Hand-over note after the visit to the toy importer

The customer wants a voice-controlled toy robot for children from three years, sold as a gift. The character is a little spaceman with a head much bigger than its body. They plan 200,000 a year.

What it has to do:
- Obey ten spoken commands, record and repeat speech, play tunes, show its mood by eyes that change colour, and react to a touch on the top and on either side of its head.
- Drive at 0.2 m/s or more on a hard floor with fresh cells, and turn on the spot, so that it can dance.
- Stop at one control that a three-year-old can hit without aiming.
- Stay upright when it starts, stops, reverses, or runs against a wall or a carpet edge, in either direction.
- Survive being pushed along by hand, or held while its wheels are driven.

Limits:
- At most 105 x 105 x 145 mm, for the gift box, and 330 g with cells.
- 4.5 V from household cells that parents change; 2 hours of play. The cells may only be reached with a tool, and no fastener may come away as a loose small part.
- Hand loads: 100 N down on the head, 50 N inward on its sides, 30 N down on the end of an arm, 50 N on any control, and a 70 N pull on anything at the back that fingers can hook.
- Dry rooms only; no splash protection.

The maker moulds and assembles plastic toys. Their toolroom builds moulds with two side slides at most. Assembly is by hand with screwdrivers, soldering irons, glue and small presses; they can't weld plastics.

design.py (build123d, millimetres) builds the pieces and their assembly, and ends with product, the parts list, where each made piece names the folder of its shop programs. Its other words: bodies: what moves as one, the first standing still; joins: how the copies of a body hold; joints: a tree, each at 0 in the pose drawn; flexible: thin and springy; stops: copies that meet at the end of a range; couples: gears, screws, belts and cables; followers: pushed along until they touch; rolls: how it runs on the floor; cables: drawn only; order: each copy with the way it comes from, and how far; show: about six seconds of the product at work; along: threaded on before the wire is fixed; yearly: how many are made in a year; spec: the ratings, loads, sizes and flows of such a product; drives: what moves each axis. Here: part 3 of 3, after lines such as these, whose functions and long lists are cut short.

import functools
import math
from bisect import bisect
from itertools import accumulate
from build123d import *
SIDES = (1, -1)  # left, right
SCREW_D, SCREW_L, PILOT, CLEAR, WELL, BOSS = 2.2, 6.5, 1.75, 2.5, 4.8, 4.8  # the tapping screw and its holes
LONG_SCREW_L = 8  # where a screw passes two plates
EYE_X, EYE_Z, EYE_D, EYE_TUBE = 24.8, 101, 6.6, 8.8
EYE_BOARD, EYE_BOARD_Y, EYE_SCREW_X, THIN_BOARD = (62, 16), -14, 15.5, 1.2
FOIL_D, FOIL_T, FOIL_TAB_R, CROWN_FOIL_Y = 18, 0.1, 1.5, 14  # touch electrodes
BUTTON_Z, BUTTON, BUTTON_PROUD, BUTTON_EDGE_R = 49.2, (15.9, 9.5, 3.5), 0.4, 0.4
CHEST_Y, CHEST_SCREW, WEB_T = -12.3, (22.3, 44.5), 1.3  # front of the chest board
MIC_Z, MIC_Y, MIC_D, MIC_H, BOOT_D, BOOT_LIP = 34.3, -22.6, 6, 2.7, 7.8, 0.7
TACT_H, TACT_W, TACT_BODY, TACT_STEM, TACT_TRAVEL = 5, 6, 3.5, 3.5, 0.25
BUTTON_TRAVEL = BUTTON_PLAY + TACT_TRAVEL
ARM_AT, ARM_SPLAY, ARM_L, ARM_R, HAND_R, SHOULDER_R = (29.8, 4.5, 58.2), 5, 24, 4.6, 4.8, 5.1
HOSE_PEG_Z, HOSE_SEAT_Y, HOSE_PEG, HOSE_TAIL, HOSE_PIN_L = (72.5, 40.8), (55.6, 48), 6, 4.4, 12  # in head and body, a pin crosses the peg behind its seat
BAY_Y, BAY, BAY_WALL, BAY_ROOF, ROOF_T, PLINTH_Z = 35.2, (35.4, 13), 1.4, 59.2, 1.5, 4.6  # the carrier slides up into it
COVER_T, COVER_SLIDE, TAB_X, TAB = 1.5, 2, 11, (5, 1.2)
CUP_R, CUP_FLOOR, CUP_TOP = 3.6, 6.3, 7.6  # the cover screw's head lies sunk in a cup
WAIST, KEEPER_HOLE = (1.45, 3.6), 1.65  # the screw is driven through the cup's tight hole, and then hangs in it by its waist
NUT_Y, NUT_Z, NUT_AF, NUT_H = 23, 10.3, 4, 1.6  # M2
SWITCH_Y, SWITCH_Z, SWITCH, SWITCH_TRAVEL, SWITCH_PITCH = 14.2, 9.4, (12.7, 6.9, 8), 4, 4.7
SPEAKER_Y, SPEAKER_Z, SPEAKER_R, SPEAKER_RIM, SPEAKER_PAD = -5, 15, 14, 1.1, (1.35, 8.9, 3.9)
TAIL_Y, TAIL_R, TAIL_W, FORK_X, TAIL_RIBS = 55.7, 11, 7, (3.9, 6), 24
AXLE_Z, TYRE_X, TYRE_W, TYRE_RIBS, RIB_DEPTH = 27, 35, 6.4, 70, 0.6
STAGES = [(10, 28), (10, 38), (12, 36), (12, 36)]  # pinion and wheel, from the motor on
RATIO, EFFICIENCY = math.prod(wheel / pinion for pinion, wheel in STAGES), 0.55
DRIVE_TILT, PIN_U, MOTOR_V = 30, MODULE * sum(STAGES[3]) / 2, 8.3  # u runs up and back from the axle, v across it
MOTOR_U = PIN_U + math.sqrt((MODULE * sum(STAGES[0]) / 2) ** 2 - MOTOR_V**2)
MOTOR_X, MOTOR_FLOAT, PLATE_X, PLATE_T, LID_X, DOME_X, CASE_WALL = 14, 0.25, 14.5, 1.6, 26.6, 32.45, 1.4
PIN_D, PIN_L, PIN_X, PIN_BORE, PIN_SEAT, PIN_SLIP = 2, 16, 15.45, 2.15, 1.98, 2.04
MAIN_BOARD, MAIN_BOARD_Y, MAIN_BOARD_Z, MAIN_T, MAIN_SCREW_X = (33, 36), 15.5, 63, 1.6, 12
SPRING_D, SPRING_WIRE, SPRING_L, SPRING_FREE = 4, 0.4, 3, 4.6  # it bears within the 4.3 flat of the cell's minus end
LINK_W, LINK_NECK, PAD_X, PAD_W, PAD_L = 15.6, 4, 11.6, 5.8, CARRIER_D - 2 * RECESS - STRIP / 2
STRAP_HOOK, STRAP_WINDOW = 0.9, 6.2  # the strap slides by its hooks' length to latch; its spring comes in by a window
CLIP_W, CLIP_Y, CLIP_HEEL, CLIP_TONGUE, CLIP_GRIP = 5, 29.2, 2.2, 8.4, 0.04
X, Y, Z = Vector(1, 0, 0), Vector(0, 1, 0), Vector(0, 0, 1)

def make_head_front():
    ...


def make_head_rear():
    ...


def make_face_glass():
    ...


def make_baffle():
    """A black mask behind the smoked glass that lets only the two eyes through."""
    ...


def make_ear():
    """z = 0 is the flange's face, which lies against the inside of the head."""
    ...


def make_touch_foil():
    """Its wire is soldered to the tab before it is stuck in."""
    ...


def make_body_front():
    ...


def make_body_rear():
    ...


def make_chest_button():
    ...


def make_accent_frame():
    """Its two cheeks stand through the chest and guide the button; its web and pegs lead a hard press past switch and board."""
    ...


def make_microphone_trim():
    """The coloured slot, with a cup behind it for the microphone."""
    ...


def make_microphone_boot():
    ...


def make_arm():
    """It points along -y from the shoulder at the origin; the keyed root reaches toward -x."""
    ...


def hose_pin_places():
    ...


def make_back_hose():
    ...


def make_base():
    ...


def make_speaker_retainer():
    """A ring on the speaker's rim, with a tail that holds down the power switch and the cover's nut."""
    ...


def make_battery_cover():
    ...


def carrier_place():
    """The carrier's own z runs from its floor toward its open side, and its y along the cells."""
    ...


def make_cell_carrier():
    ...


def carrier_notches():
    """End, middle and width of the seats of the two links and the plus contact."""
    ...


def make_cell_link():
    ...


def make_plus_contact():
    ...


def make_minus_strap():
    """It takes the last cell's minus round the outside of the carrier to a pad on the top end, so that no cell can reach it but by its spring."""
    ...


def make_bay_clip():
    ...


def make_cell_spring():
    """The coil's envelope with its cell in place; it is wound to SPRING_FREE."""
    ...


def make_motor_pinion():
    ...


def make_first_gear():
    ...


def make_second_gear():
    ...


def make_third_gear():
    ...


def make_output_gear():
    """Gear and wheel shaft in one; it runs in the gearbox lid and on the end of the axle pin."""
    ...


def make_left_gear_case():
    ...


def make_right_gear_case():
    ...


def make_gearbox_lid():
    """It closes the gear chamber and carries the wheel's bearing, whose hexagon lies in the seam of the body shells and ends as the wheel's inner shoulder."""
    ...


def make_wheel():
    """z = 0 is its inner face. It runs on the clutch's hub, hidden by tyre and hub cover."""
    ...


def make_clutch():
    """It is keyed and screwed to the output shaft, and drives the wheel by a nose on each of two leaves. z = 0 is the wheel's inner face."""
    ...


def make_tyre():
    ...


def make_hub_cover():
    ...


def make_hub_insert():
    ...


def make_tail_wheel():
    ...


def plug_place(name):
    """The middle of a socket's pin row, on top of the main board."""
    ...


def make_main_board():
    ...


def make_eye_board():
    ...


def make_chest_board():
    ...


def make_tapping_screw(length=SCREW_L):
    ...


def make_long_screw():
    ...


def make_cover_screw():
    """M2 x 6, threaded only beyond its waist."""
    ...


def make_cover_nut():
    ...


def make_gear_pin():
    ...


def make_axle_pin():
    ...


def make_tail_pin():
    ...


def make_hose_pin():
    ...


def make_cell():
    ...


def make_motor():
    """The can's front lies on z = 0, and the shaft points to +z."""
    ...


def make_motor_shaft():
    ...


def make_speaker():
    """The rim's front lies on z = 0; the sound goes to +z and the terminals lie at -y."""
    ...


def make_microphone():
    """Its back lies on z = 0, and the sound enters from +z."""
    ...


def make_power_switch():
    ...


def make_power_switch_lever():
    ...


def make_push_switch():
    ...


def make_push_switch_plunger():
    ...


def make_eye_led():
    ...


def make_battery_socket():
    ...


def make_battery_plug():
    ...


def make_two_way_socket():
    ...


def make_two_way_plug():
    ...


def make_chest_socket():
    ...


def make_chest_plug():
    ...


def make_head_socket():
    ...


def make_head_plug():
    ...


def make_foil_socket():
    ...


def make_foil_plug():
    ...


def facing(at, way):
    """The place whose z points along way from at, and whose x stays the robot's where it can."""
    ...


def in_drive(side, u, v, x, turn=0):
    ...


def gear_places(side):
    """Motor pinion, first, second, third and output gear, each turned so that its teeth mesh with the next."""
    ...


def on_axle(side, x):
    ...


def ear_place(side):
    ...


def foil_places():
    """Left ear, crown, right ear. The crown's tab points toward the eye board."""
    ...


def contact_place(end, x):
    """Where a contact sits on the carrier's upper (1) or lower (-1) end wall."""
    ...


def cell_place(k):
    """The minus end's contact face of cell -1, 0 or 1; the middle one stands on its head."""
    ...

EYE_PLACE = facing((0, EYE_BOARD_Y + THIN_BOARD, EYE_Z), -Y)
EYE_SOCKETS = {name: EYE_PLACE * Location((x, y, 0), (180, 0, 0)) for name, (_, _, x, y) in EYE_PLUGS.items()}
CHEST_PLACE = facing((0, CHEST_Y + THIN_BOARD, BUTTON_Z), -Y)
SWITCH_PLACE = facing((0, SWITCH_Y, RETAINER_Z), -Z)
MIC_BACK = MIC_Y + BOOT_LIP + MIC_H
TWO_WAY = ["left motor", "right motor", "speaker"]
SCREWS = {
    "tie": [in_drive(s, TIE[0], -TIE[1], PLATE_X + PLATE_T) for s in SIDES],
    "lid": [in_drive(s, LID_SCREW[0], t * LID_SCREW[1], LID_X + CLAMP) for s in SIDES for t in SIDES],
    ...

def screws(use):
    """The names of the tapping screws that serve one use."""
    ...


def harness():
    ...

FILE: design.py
if __name__ == "__main__":
    screw, long_screw, gear_pin, axle_pin = make_tapping_screw(), make_long_screw(), make_gear_pin(), make_axle_pin()
    foil, spring, cell = make_touch_foil(), make_cell_spring(), make_cell()
    ear, arm, led, lid, motor, shaft = make_ear(), make_arm(), make_eye_led(), make_gearbox_lid(), make_motor(), make_motor_shaft()
    pinion, first_gear, second_gear, third_gear, output_gear = make_motor_pinion(), make_first_gear(), make_second_gear(), make_third_gear(), make_output_gear()
    wheel, clutch, tyre, hub_cover, hub_insert = make_wheel(), make_clutch(), make_tyre(), make_hub_cover(), make_hub_insert()
    hose_pin, head_socket, head_plug = make_hose_pin(), make_head_socket(), make_head_plug()
    link, clip, two_way_socket, two_way_plug = make_cell_link(), make_bay_clip(), make_two_way_socket(), make_two_way_plug()
    assembly = Compound(children=[
        Location() * make_base(),  # Base-1
        Location() * make_body_front(),  # Body front-1
        Location() * make_body_rear(),  # Body rear-1
        Location() * make_head_front(),  # Head front-1
        Location() * make_head_rear(),  # Head rear-1
        Location() * make_face_glass(),  # Face glass-1
        Location() * make_baffle(),  # Baffle-1
        *[ear_place(s) * ear for s in SIDES],  # Ear
        *[place * foil for place in foil_places()],  # Touch foil
        EYE_PLACE * make_eye_board(),  # Eye board-1
        *[EYE_PLACE * Pos(s * EYE_X, 0, THIN_BOARD) * led for s in SIDES],  # Eye LED
        Location() * make_back_hose(),  # Back hose-1
        *[place * hose_pin for place in hose_pin_places()],  # Hose pin
        *[Location((s * ARM_AT[0], *ARM_AT[1:]), (0, 0, s * ARM_SPLAY)) * Rot(0, 90 - 90 * s, 0) * arm for s in SIDES],  # Arm
        Location() * make_chest_button(),  # Chest button-1
        Location() * make_accent_frame(),  # Accent frame-1
        Location() * make_microphone_trim(),  # Microphone trim-1
        facing((0, MIC_Y, MIC_Z), Y) * make_microphone_boot(),  # Microphone boot-1
        facing((0, MIC_BACK, MIC_Z), -Y) * make_microphone(),  # Microphone-1
        CHEST_PLACE * make_chest_board(),  # Chest board-1
        CHEST_PLACE * Pos(0, 0, THIN_BOARD) * make_push_switch(),  # Push switch-1
        CHEST_PLACE * Pos(0, 0, THIN_BOARD) * make_push_switch_plunger(),  # Push switch plunger-1
        Location() * make_left_gear_case(),  # Left gear case-1
        Location() * make_right_gear_case(),  # Right gear case-1
        *[in_drive(s, 0, 0, 0) * lid for s in SIDES],  # Gearbox lid
        *[in_drive(s, MOTOR_U, MOTOR_V, MOTOR_X) * motor for s in SIDES],  # Motor
        *[in_drive(s, MOTOR_U, MOTOR_V, MOTOR_X) * shaft for s in SIDES],  # Motor shaft
        *[in_drive(s, PIN_U, 0, PIN_X) * gear_pin for s in SIDES],  # Gear pin
        *[in_drive(s, 0, 0, PIN_X) * axle_pin for s in SIDES],  # Axle pin
        *[gear_places(s)[0] * pinion for s in SIDES],  # Motor pinion
        *[gear_places(s)[1] * first_gear for s in SIDES],  # First gear
        *[gear_places(s)[2] * second_gear for s in SIDES],  # Second gear
        *[gear_places(s)[3] * third_gear for s in SIDES],  # Third gear
        *[gear_places(s)[4] * output_gear for s in SIDES],  # Output gear
        *[on_axle(s, TYRE_X) * clutch for s in SIDES],  # Clutch
        *[on_axle(s, TYRE_X) * wheel for s in SIDES],  # Wheel
        *[on_axle(s, TYRE_X) * tyre for s in SIDES],  # Tyre
        *[on_axle(s, TYRE_X + TYRE_W) * hub_cover for s in SIDES],  # Hub cover
        *[on_axle(s, TYRE_X + TYRE_W) * hub_insert for s in SIDES],  # Hub insert
        facing((0, TAIL_Y, TAIL_R), X) * make_tail_wheel(),  # Tail wheel-1
        facing((-FORK_X[1], TAIL_Y, TAIL_R), X) * make_tail_pin(),  # Tail pin-1
        facing((0, SPEAKER_Y, SPEAKER_Z), -Z) * make_speaker(),  # Speaker-1
        Location() * make_speaker_retainer(),  # Speaker retainer-1
        SWITCH_PLACE * make_power_switch(),  # Power switch-1
        SWITCH_PLACE * make_power_switch_lever(),  # Power switch lever-1
        Pos(0, MAIN_BOARD_Y, MAIN_BOARD_Z) * make_main_board(),  # Main board-1
        plug_place("battery") * make_battery_socket(),  # Battery socket-1
        plug_place("battery") * make_battery_plug(),  # Battery plug-1
        *[plug_place(name) * two_way_socket for name in TWO_WAY],  # Two-way socket
        *[plug_place(name) * two_way_plug for name in TWO_WAY],  # Two-way plug
        plug_place("chest") * make_chest_socket(),  # Chest socket-1
        plug_place("chest") * make_chest_plug(),  # Chest plug-1
        *[place * head_socket for place in (plug_place("head"), EYE_SOCKETS["head"])],  # Head socket
        *[place * head_plug for place in (plug_place("head"), EYE_SOCKETS["head"])],  # Head plug
        EYE_SOCKETS["foil"] * make_foil_socket(),  # Foil socket-1
        EYE_SOCKETS["foil"] * make_foil_plug(),  # Foil plug-1
        *[facing((s * PAD_X, CLIP_Y, BAY_ROOF), -Y) * clip for s in SIDES],  # Bay clip
        carrier_place() * make_cell_carrier(),  # Cell carrier-1
        *[contact_place(end, x) * link for end, x, _ in carrier_notches()[:2]],  # Cell link
        contact_place(*carrier_notches()[2][:2]) * make_plus_contact(),  # Plus contact-1
        carrier_place() * Pos(PAD_X, 0, 0) * make_minus_strap(),  # Minus strap-1
        *[cell_place(k) * spring for k in (-1, 0, 1)],  # Cell spring
        *[cell_place(k) * Pos(0, 0, SPRING_L) * cell for k in (-1, 0, 1)],  # Cell
        Location() * make_battery_cover(),  # Battery cover-1
        Pos(0, NUT_Y, NUT_Z) * make_cover_nut(),  # Cover nut-1
        facing((0, NUT_Y, CUP_FLOOR), -Z) * make_cover_screw(),  # Cover screw-1
        *[facing((s * CHEST_SCREW[0], CHEST_Y + THIN_BOARD, CHEST_SCREW[1]), Y) * long_screw for s in SIDES],  # Long screw
        *[place * screw for places in SCREWS.values() for place in places],  # Screw
    ])


# ---------------------------------------------------------------- product

TURQUOISE, BLACK, NATURAL = "#1e96b4 plastic", "#1c1c1e plastic", "#eeeadf plastic"
MOTOR_NAME, SWITCH_NAME, PUSH_NAME = "small brushed DC motor 130, 6 V, 12500 rpm", "slide switch SPDT, 12.7 x 6.9, 4 mm travel, lever 4", "tactile switch 6 x 6 x 5, surface mount, 1.6 N"
MADE = [  # material, finish, pieces
    ("ABS", TURQUOISE, ["Head front", "Head rear", "Body front", "Body rear", "Hub cover"]),
    ("ABS", BLACK, ["Base", "Arm", "Wheel", "Hub insert", "Left gear case", "Right gear case", "Speaker retainer", "Cell carrier", "Battery cover"]),
    ("ABS", "#050505 plastic", ["Baffle"]), ("ABS", "#2c2c2e plastic", ["Ear", "Chest button"]), ("ABS", "#e0661c plastic", ["Accent frame"]), ("ABS", "#c8202c plastic", ["Microphone trim"]),
    ("PC", "#050505 clear", ["Face glass"]), ("TPE", "black rubber", ["Tyre", "Back hose"]), ("silicone", "black rubber", ["Microphone boot"]),
    ("PA6", NATURAL, ["Motor pinion", "Second gear", "Output gear"]), ("acetal (POM)", "white plastic", ["First gear", "Third gear", "Clutch"]), ("acetal (POM)", BLACK, ["Tail wheel", "Gearbox lid"]),
    ("copper", "copper", ["Touch foil"]), ("stainless steel 304", "nickel", ["Cell spring"]), ("FR4", "green", ["Main board", "Eye board", "Chest board"])]
CONTACTS = ["Cell link", "Plus contact", "Minus strap", "Bay clip"]
CONNECTORS = {"Battery": ("PH", 2, "2 A"), "Two-way": ("ZH", 2, "1 A"), "Chest": ("ZH", 3, "1 A"), "Head": ("ZH", 8, "1 A"), "Foil": ("ZH", 3, "1 A")}
MATED = [("Battery", 1), ("Two-way", 1), ("Two-way", 2), ("Two-way", 3), ("Chest", 1), ("Head", 1)]  # on the main board
EYE_MATED = [("Head", 2), ("Foil", 1)]
HANDS = [("left", 1, 1), ("right", -1, 2)]  # name, side, copy
TRAIN = [("motor", "Motor pinion"), ("first gear", "First gear"), ("second gear", "Second gear"), ("third gear", "Third gear"), ("wheel", "Output gear")]
UP, DOWN, AHEAD, BEHIND = [0, 0, 1], [0, 0, -1], [0, -1, 0], [0, 1, 0]


def made(name, material, finish):
    return {"folder": name.lower().replace(" ", "_"), "material": material, "finish": finish}


def put(copies, way, travel):
    return {"put": [copies] if isinstance(copies, str) else copies, "from": way, "travel": travel}


def group(name, first, *steps):
    return {"group": name, "steps": [{"put": [first] if isinstance(first, str) else first}, *steps]}


def gear_train(side, n):
    """The steps that fill and close one gear chamber."""
    way = [side, 0, 0]
    return [put(f"{piece}-{n}", way, 25) for piece in ("First gear", "Second gear", "Third gear", "Output gear", "Gearbox lid")] + [put(screws("lid")[2 * n - 2:2 * n], way, 20)]


def road_wheel(hand, side, n):
    way = [side, 0, 0]
    return [group(f"{hand} tyred wheel", f"Wheel-{n}", put(f"Tyre-{n}", way, 12), put(f"Clutch-{n}", way, 12)), put(f"@{hand} tyred wheel", way, 15), put(screws("wheel")[n - 1], way, 12),
            group(f"{hand} hub", f"Hub cover-{n}", put(f"Hub insert-{n}", way, 10)), put(f"@{hand} hub", way, 12)]


product = {
    "name": "Voice-controlled toy robot",
    "yearly": 200000,

    "pieces": {
        **{name: made(name, material, finish) for material, finish, names in MADE for name in names},
        **{name: {**made(name, "phosphor bronze", "nickel"), "flexible": True} for name in CONTACTS},
        **{f"{lead} {part}": {"bought": f"JST {series} {part}, {pins} pins, {amps}", "material": "PA6", "finish": NATURAL, "grams": 0.04 * pins}
           for lead, (series, pins, amps) in CONNECTORS.items() for part in ("socket", "plug")},
        "Motor": {"bought": MOTOR_NAME, "material": "steel", "finish": "zinc steel", "grams": 16.6},
        "Motor shaft": {"bought": MOTOR_NAME, "material": "steel", "finish": "steel", "grams": 0.27},
        "Speaker": {"bought": "mylar-cone speaker, 28 mm, 8 ohm, 0.5 W", "material": "zinc steel", "finish": "zinc steel", "grams": 5.5},
        "Microphone": {"bought": "electret condenser microphone 6027, 2 V, with solder pads", "material": "aluminium", "finish": "aluminium", "grams": 0.25},
        "Power switch": {"bought": SWITCH_NAME, "material": "zinc steel", "finish": "zinc steel", "grams": 1.54},
        "Power switch lever": {"bought": SWITCH_NAME, "material": "pom", "finish": "black plastic", "grams": 0.3},
        "Push switch": {"bought": PUSH_NAME, "material": "pa6", "finish": "black plastic", "grams": 0.25},
        "Push switch plunger": {"bought": PUSH_NAME, "material": "pom", "finish": "grey plastic", "grams": 0.034},
        "Eye LED": {"bought": "LED 5 mm, RGB, common anode, diffused, 20 mA", "material": "epoxy", "finish": "#b4f0a0 plastic", "grams": 0.3},
        "Cell": {"bought": "CELL AAA", "grams": 11.5},
        "Gear pin": {"bought": f"ISO2338 {PIN_D}x{PIN_L}"},
        "Hose pin": {"bought": f"ISO2338 {PIN_D}x{HOSE_PIN_L}"},
        "Axle pin": {"bought": f"steel axle {PIN_D} x {PIN_L}, knurled at one end", "material": "steel", "finish": "steel", "grams": 0.4},
        "Tail pin": {"bought": f"steel axle {PIN_D} x {2 * FORK_X[1]}, knurled at one end", "material": "steel", "finish": "steel", "grams": 0.3},
        "Screw": {"bought": f"TAPPING {SCREW_D}x{SCREW_L}"},
        "Long screw": {"bought": f"TAPPING {SCREW_D}x{LONG_SCREW_L}"},
        "Cover screw": {"bought": "captive pan head screw M2 x 6, waisted, cross recess", "material": "steel", "finish": "zinc steel", "grams": 0.22,
                        "threads": [{"male": True, "d": 2, "pitch": 0.4, "from": [0, 0, -WAIST[1]], "to": [0, 0, -6]}]},
        "Cover nut": {"bought": "ISO4032 M2"}},
    "bodies": {
        "frame": ["Base-1"],
        # A wheel turns with its clutch until it is forced; the slip is no joint here
        **{f"{hand} wheel": [*(f"{piece}-{n}" for piece in ("Output gear", "Clutch", "Wheel", "Tyre", "Hub cover", "Hub insert")), screws("wheel")[n - 1]] for hand, _, n in HANDS},
        **{f"{hand} motor": [f"Motor shaft-{n}", f"Motor pinion-{n}"] for hand, _, n in HANDS},
        **{f"{hand} {stage}": [f"{piece}-{n}"] for hand, _, n in HANDS for stage, piece in TRAIN[1:4]},
        "tail wheel": ["Tail wheel-1"], "chest button": ["Chest button-1"], "plunger": ["Push switch plunger-1"], "power lever": ["Power switch lever-1"]},
    "joins": [
        ["Face glass-1", "Head front-1", "glue"], ["Microphone trim-1", "Body front-1", "glue"], ["Speaker-1", "Base-1", "glue"],
        ["Touch foil-1", "Ear-1", "glue"], ["Touch foil-2", "Head rear-1", "glue"], ["Touch foil-3", "Ear-2", "glue"],
        ["Hose pin-1", "Back hose-1", "press"], ["Hose pin-2", "Back hose-1", "press"],
        ["Microphone boot-1", "Microphone trim-1", "press"], ["Microphone-1", "Microphone boot-1", "press"],
        ["Tail pin-1", "Base-1", "press"], ["Push switch-1", "Chest board-1", "solder"],
        *[[f"Axle pin-{n}", f"{hand.title()} gear case-1", "press"] for hand, _, n in HANDS],
        *[[f"{a}-{n}", f"{b}-{n}", how] for n in (1, 2) for a, b, how in (
            ("Motor pinion", "Motor shaft", "press"), ("Tyre", "Wheel", "press"), ("Hub cover", "Wheel", "snap"), ("Hub insert", "Hub cover", "glue"))],
        *[[f"Eye LED-{n}", "Eye board-1", "solder"] for n in (1, 2)],
        *[[f"{lead} socket-{n}", board, "solder"] for board, mated in (("Main board-1", MATED), ("Eye board-1", EYE_MATED)) for lead, n in mated],
        *[[f"{lead} plug-{n}", f"{lead} socket-{n}", "press"] for lead, n in MATED + EYE_MATED],  # held by their own ribs and contacts, and pulled by hand
        *[[f"Bay clip-{n}", "Base-1", "snap"] for n in (1, 2)],
        *[[contact, "Cell carrier-1", "snap"] for contact in ("Cell link-1", "Cell link-2", "Plus contact-1", "Minus strap-1")],
        ["Cell spring-1", "Cell link-2", "solder"], ["Cell spring-2", "Cell link-1", "solder"], ["Cell spring-3", "Minus strap-1", "solder"]],
    "joints": [
        *[{"name": f"{hand} {stage}", "type": "hinge", "on": "frame", "moves": f"{hand} {stage}", "at": list(place.position), "axis": [1, 0, 0]}
          for hand, side, _ in HANDS for (stage, _), place in list(zip(TRAIN, gear_places(side)))[::-1]],
        {"name": "tail wheel", "type": "hinge", "on": "frame", "moves": "tail wheel", "at": [0, TAIL_Y, TAIL_R], "axis": [1, 0, 0]},
        {"name": "chest button", "type": "slide", "on": "frame", "moves": "chest button", "at": [0, CHEST_Y - TACT_H, BUTTON_Z], "axis": BEHIND, "range": [0, BUTTON_TRAVEL]},
        {"name": "plunger", "type": "slide", "on": "frame", "moves": "plunger", "at": [0, CHEST_Y - TACT_H, BUTTON_Z], "axis": BEHIND, "range": [0, TACT_TRAVEL]},
        {"name": "power lever", "type": "slide", "on": "frame", "moves": "power lever", "at": [0, SWITCH_Y, SWITCH_Z], "axis": [1, 0, 0], "range": [0, SWITCH_TRAVEL]}],
    # The button's range ends at the click; a hard press bends the chest board by OVERTRAVEL more, until the legs meet the accent frame, which stands on the gearbox
    "stops": [{"joint": "chest button", "at": 0, "between": ["Chest button-1", "Body front-1"]},
              {"joint": "chest button", "at": BUTTON_TRAVEL, "between": ["Chest button-1", "Push switch plunger-1"]}],
    "followers": [{"joint": "plunger", "between": ["Push switch plunger-1", "Chest button-1"], "toward": -1}],
    "couples": [{"follows": f"{hand} {fast}", "drive": f"{hand} {slow}", "ratio": -large / small, "between": [f"{pinion}-{n}", f"{gear}-{n}"]}
                for hand, _, n in HANDS for (small, large), (fast, pinion), (slow, gear) in list(zip(STAGES, TRAIN, TRAIN[1:]))[::-1]],
    # Behind 2 ohms of cells, fuse, bridge and shunt a motor runs at 7850 rpm and gives 0.48 mN m at 0.22 A; its bridge limits it to 0.27 A and 0.66 mN m.
    # The controller's program brakes for 0.1 s before it reverses; it is left out
    "drives": [{"joint": f"{hand} wheel", "by": [f"Motor-{n}", f"Motor shaft-{n}"], "speed": round(7850 * 6 / RATIO),
                "rated": round(0.48e-3 * RATIO * EFFICIENCY, 3), "peak": round(0.66e-3 * RATIO * EFFICIENCY, 3)} for hand, _, n in HANDS],
    "rolls": {"along": AHEAD, "wheels": [["left wheel", "Tyre-1"], ["right wheel", "Tyre-2"], ["tail wheel", "Tail wheel-1"]]},
    # Rails: VBAT, 4.5 V from three AAA cells by the bay clips, the slide switch (the only hard stop), a MOSFET against reversed cells and a 1.1 A resettable fuse; 0.35 A running, 0.85 A at most.
    #        A 5.6 V zener takes what the motors generate when the robot is pushed; the clutches keep that under 0.4 A.
    #        +3V3, 30 mA from an MCP1700 on the main board, for the speech controller, its flash and, behind an RC filter, the microphone. The touch chip has an MCP1700 of its own.
    # Motors: one half of a DRV8847 (1 A) and a two-way lead each; a held motor takes 0.27 A and 0.43 W. Speaker: PAM8301 on VBAT, by a two-way lead; a divider keeps it to 0.41 W.
    # Chest lead: microphone, ground and button; the button makes the controller stop both motors.
    # Head lead, plugged at both ends: VBAT, ground, red, green and blue for both eyes, and three touch keys. Foil lead: one wire from each foil to a plug on the eye board.
    # Bay clips and foils get their wires before they are fitted.
    # A dab of hot glue relieves each soldered end and isn't drawn
    "cables": harness(),
    "order": [
        {"put": ["Base-1"]},
        put("Cover nut-1", UP, 12), put(["Power switch-1", "Power switch lever-1"], UP, 20), put("Speaker-1", UP, 12), put("Speaker retainer-1", UP, 12), put(screws("retainer"), UP, 12),
        put(["Bay clip-1", "Bay clip-2"], AHEAD, 14), put("Tail wheel-1", BEHIND, 20), put("Tail pin-1", [1, 0, 0], 16),
        # A pinion is pressed on in its gear chamber, with an anvil behind the motor's shaft
        *[group(f"{hand} motor unit", f"{hand.title()} gear case-1", put([f"Motor-{n}", f"Motor shaft-{n}"], [-side, 0, 0], 45), put(f"Motor pinion-{n}", [side, 0, 0], 15)) for hand, side, n in HANDS],
        group("drive", "@left motor unit", put("@right motor unit", [-1, 0, 0], 45),
              *[step for _, side, n in HANDS for step in (put(screws("tie")[n - 1], [side, 0, 0], 20), put([f"Gear pin-{n}", f"Axle pin-{n}"], [side, 0, 0], 15), *gear_train(side, n))]),
        put("@drive", UP, 55), put(screws("drive"), DOWN, 16),
        group("controller", "Main board-1", put([f"{lead} socket-{n}" for lead, n in MATED], UP, 8)), put("@controller", UP, 10), put(screws("main board"), UP, 16),
        group("button board", "Chest board-1", put(["Push switch-1", "Push switch plunger-1"], AHEAD, 8)),
        group("sleeved microphone", "Microphone boot-1", put("Microphone-1", BEHIND, 6)),
        group("chest", "Body front-1", put("Microphone trim-1", BEHIND, 30), put("@sleeved microphone", BEHIND, 26), put("Chest button-1", BEHIND, 30),
              put("Accent frame-1", BEHIND, 28), put("@button board", BEHIND, 22), put(["Long screw-1", "Long screw-2"], BEHIND, 22)),
        put("@chest", AHEAD, 35), put(["Arm-1", "Arm-2"], BEHIND, 45), put([f"{lead} plug-{n}" for lead, n in MATED], UP, 10),
        group("crown", "Head rear-1", {"put": ["Touch foil-2"], "path": [[0, 0, -8], [0, -45, 0]]}),
        group("back", "Body rear-1", put("@crown", BEHIND, 70), put("Back hose-1", BEHIND, 20),
              {"put": ["Hose pin-1"], "path": [[9.5, 0, 0], [0, -75, 0]]}, {"put": ["Hose pin-2"], "path": [[9.5, 0, 0], [0, -65, 0]]}),
        put("@back", BEHIND, 95), put(screws("hip"), BEHIND, 55), put(screws("neck"), AHEAD, 35),
        group("left ear", "Ear-1", put("Touch foil-1", [-1, 0, 0], 6)), group("right ear", "Ear-2", put("Touch foil-3", [1, 0, 0], 6)), put("@left ear", AHEAD, 45), put("@right ear", AHEAD, 45),
        group("eyes", "Eye board-1", put(["Eye LED-1", "Eye LED-2"], AHEAD, 8), put([f"{lead} socket-{n}" for lead, n in EYE_MATED], BEHIND, 8)),
        group("face", "Head front-1", put("Baffle-1", AHEAD, 15), put("Face glass-1", AHEAD, 12), put("@eyes", BEHIND, 45), put(screws("eye board"), BEHIND, 40),
              put([f"{lead} plug-{n}" for lead, n in EYE_MATED], BEHIND, 35)),
        put("@face", AHEAD, 45), put(screws("head"), BEHIND, 52),
        *[step for hand in HANDS for step in road_wheel(*hand)],
        group("upper link", "Cell link-1", put("Cell spring-2", DOWN, 5)), group("lower link", "Cell link-2", put("Cell spring-1", UP, 5)), group("strap", "Minus strap-1", put("Cell spring-3", UP, 5)),
        group("battery", "Cell carrier-1", {"put": ["@strap"], "path": [[0, 0, STRAP_HOOK], [0, 14, 0]]}, put("@upper link", AHEAD, 14), put("@lower link", AHEAD, 14), put("Plus contact-1", AHEAD, 14),
              put(["Cell-1", "Cell-2", "Cell-3"], AHEAD, 14)),
        put("@battery", DOWN, 60), {"put": ["Battery cover-1"], "path": [[0, -COVER_SLIDE, 0], [0, 0, -10]]}, put("Cover screw-1", DOWN, 10)],
    "show": [
        {"move": {"chest button": BUTTON_TRAVEL}, "seconds": 0.4}, {"move": {"chest button": 0}, "light": True, "seconds": 0.4},
        {"move": {"roll": 170}, "seconds": 1.6}, {"move": {"roll": 110}, "seconds": 0.7}, {"move": {"roll": 170}, "seconds": 0.7}, {"move": {"roll": 0}, "seconds": 1.6}],
    "spec": {
        "size": [95, 95, 130], "grams": 300, "volts": 4.5, "run_hours": 2,
        "loads": [  # a child's hand
            {"on": "Head rear-1", "newtons": 100, "way": DOWN, "at": [0, CROWN_FOIL_Y, 126.5]}, {"on": "Ear-1", "newtons": 50, "way": [-1, 0, 0]},
            {"on": "Arm-1", "newtons": 30, "way": DOWN, "at": [ARM_AT[0] + 2, ARM_AT[1] - ARM_L, ARM_AT[2] + HAND_R]}, {"on": "Chest button-1", "newtons": 50, "way": BEHIND},
            {"on": "Back hose-1", "newtons": 70, "way": BEHIND}]},
}
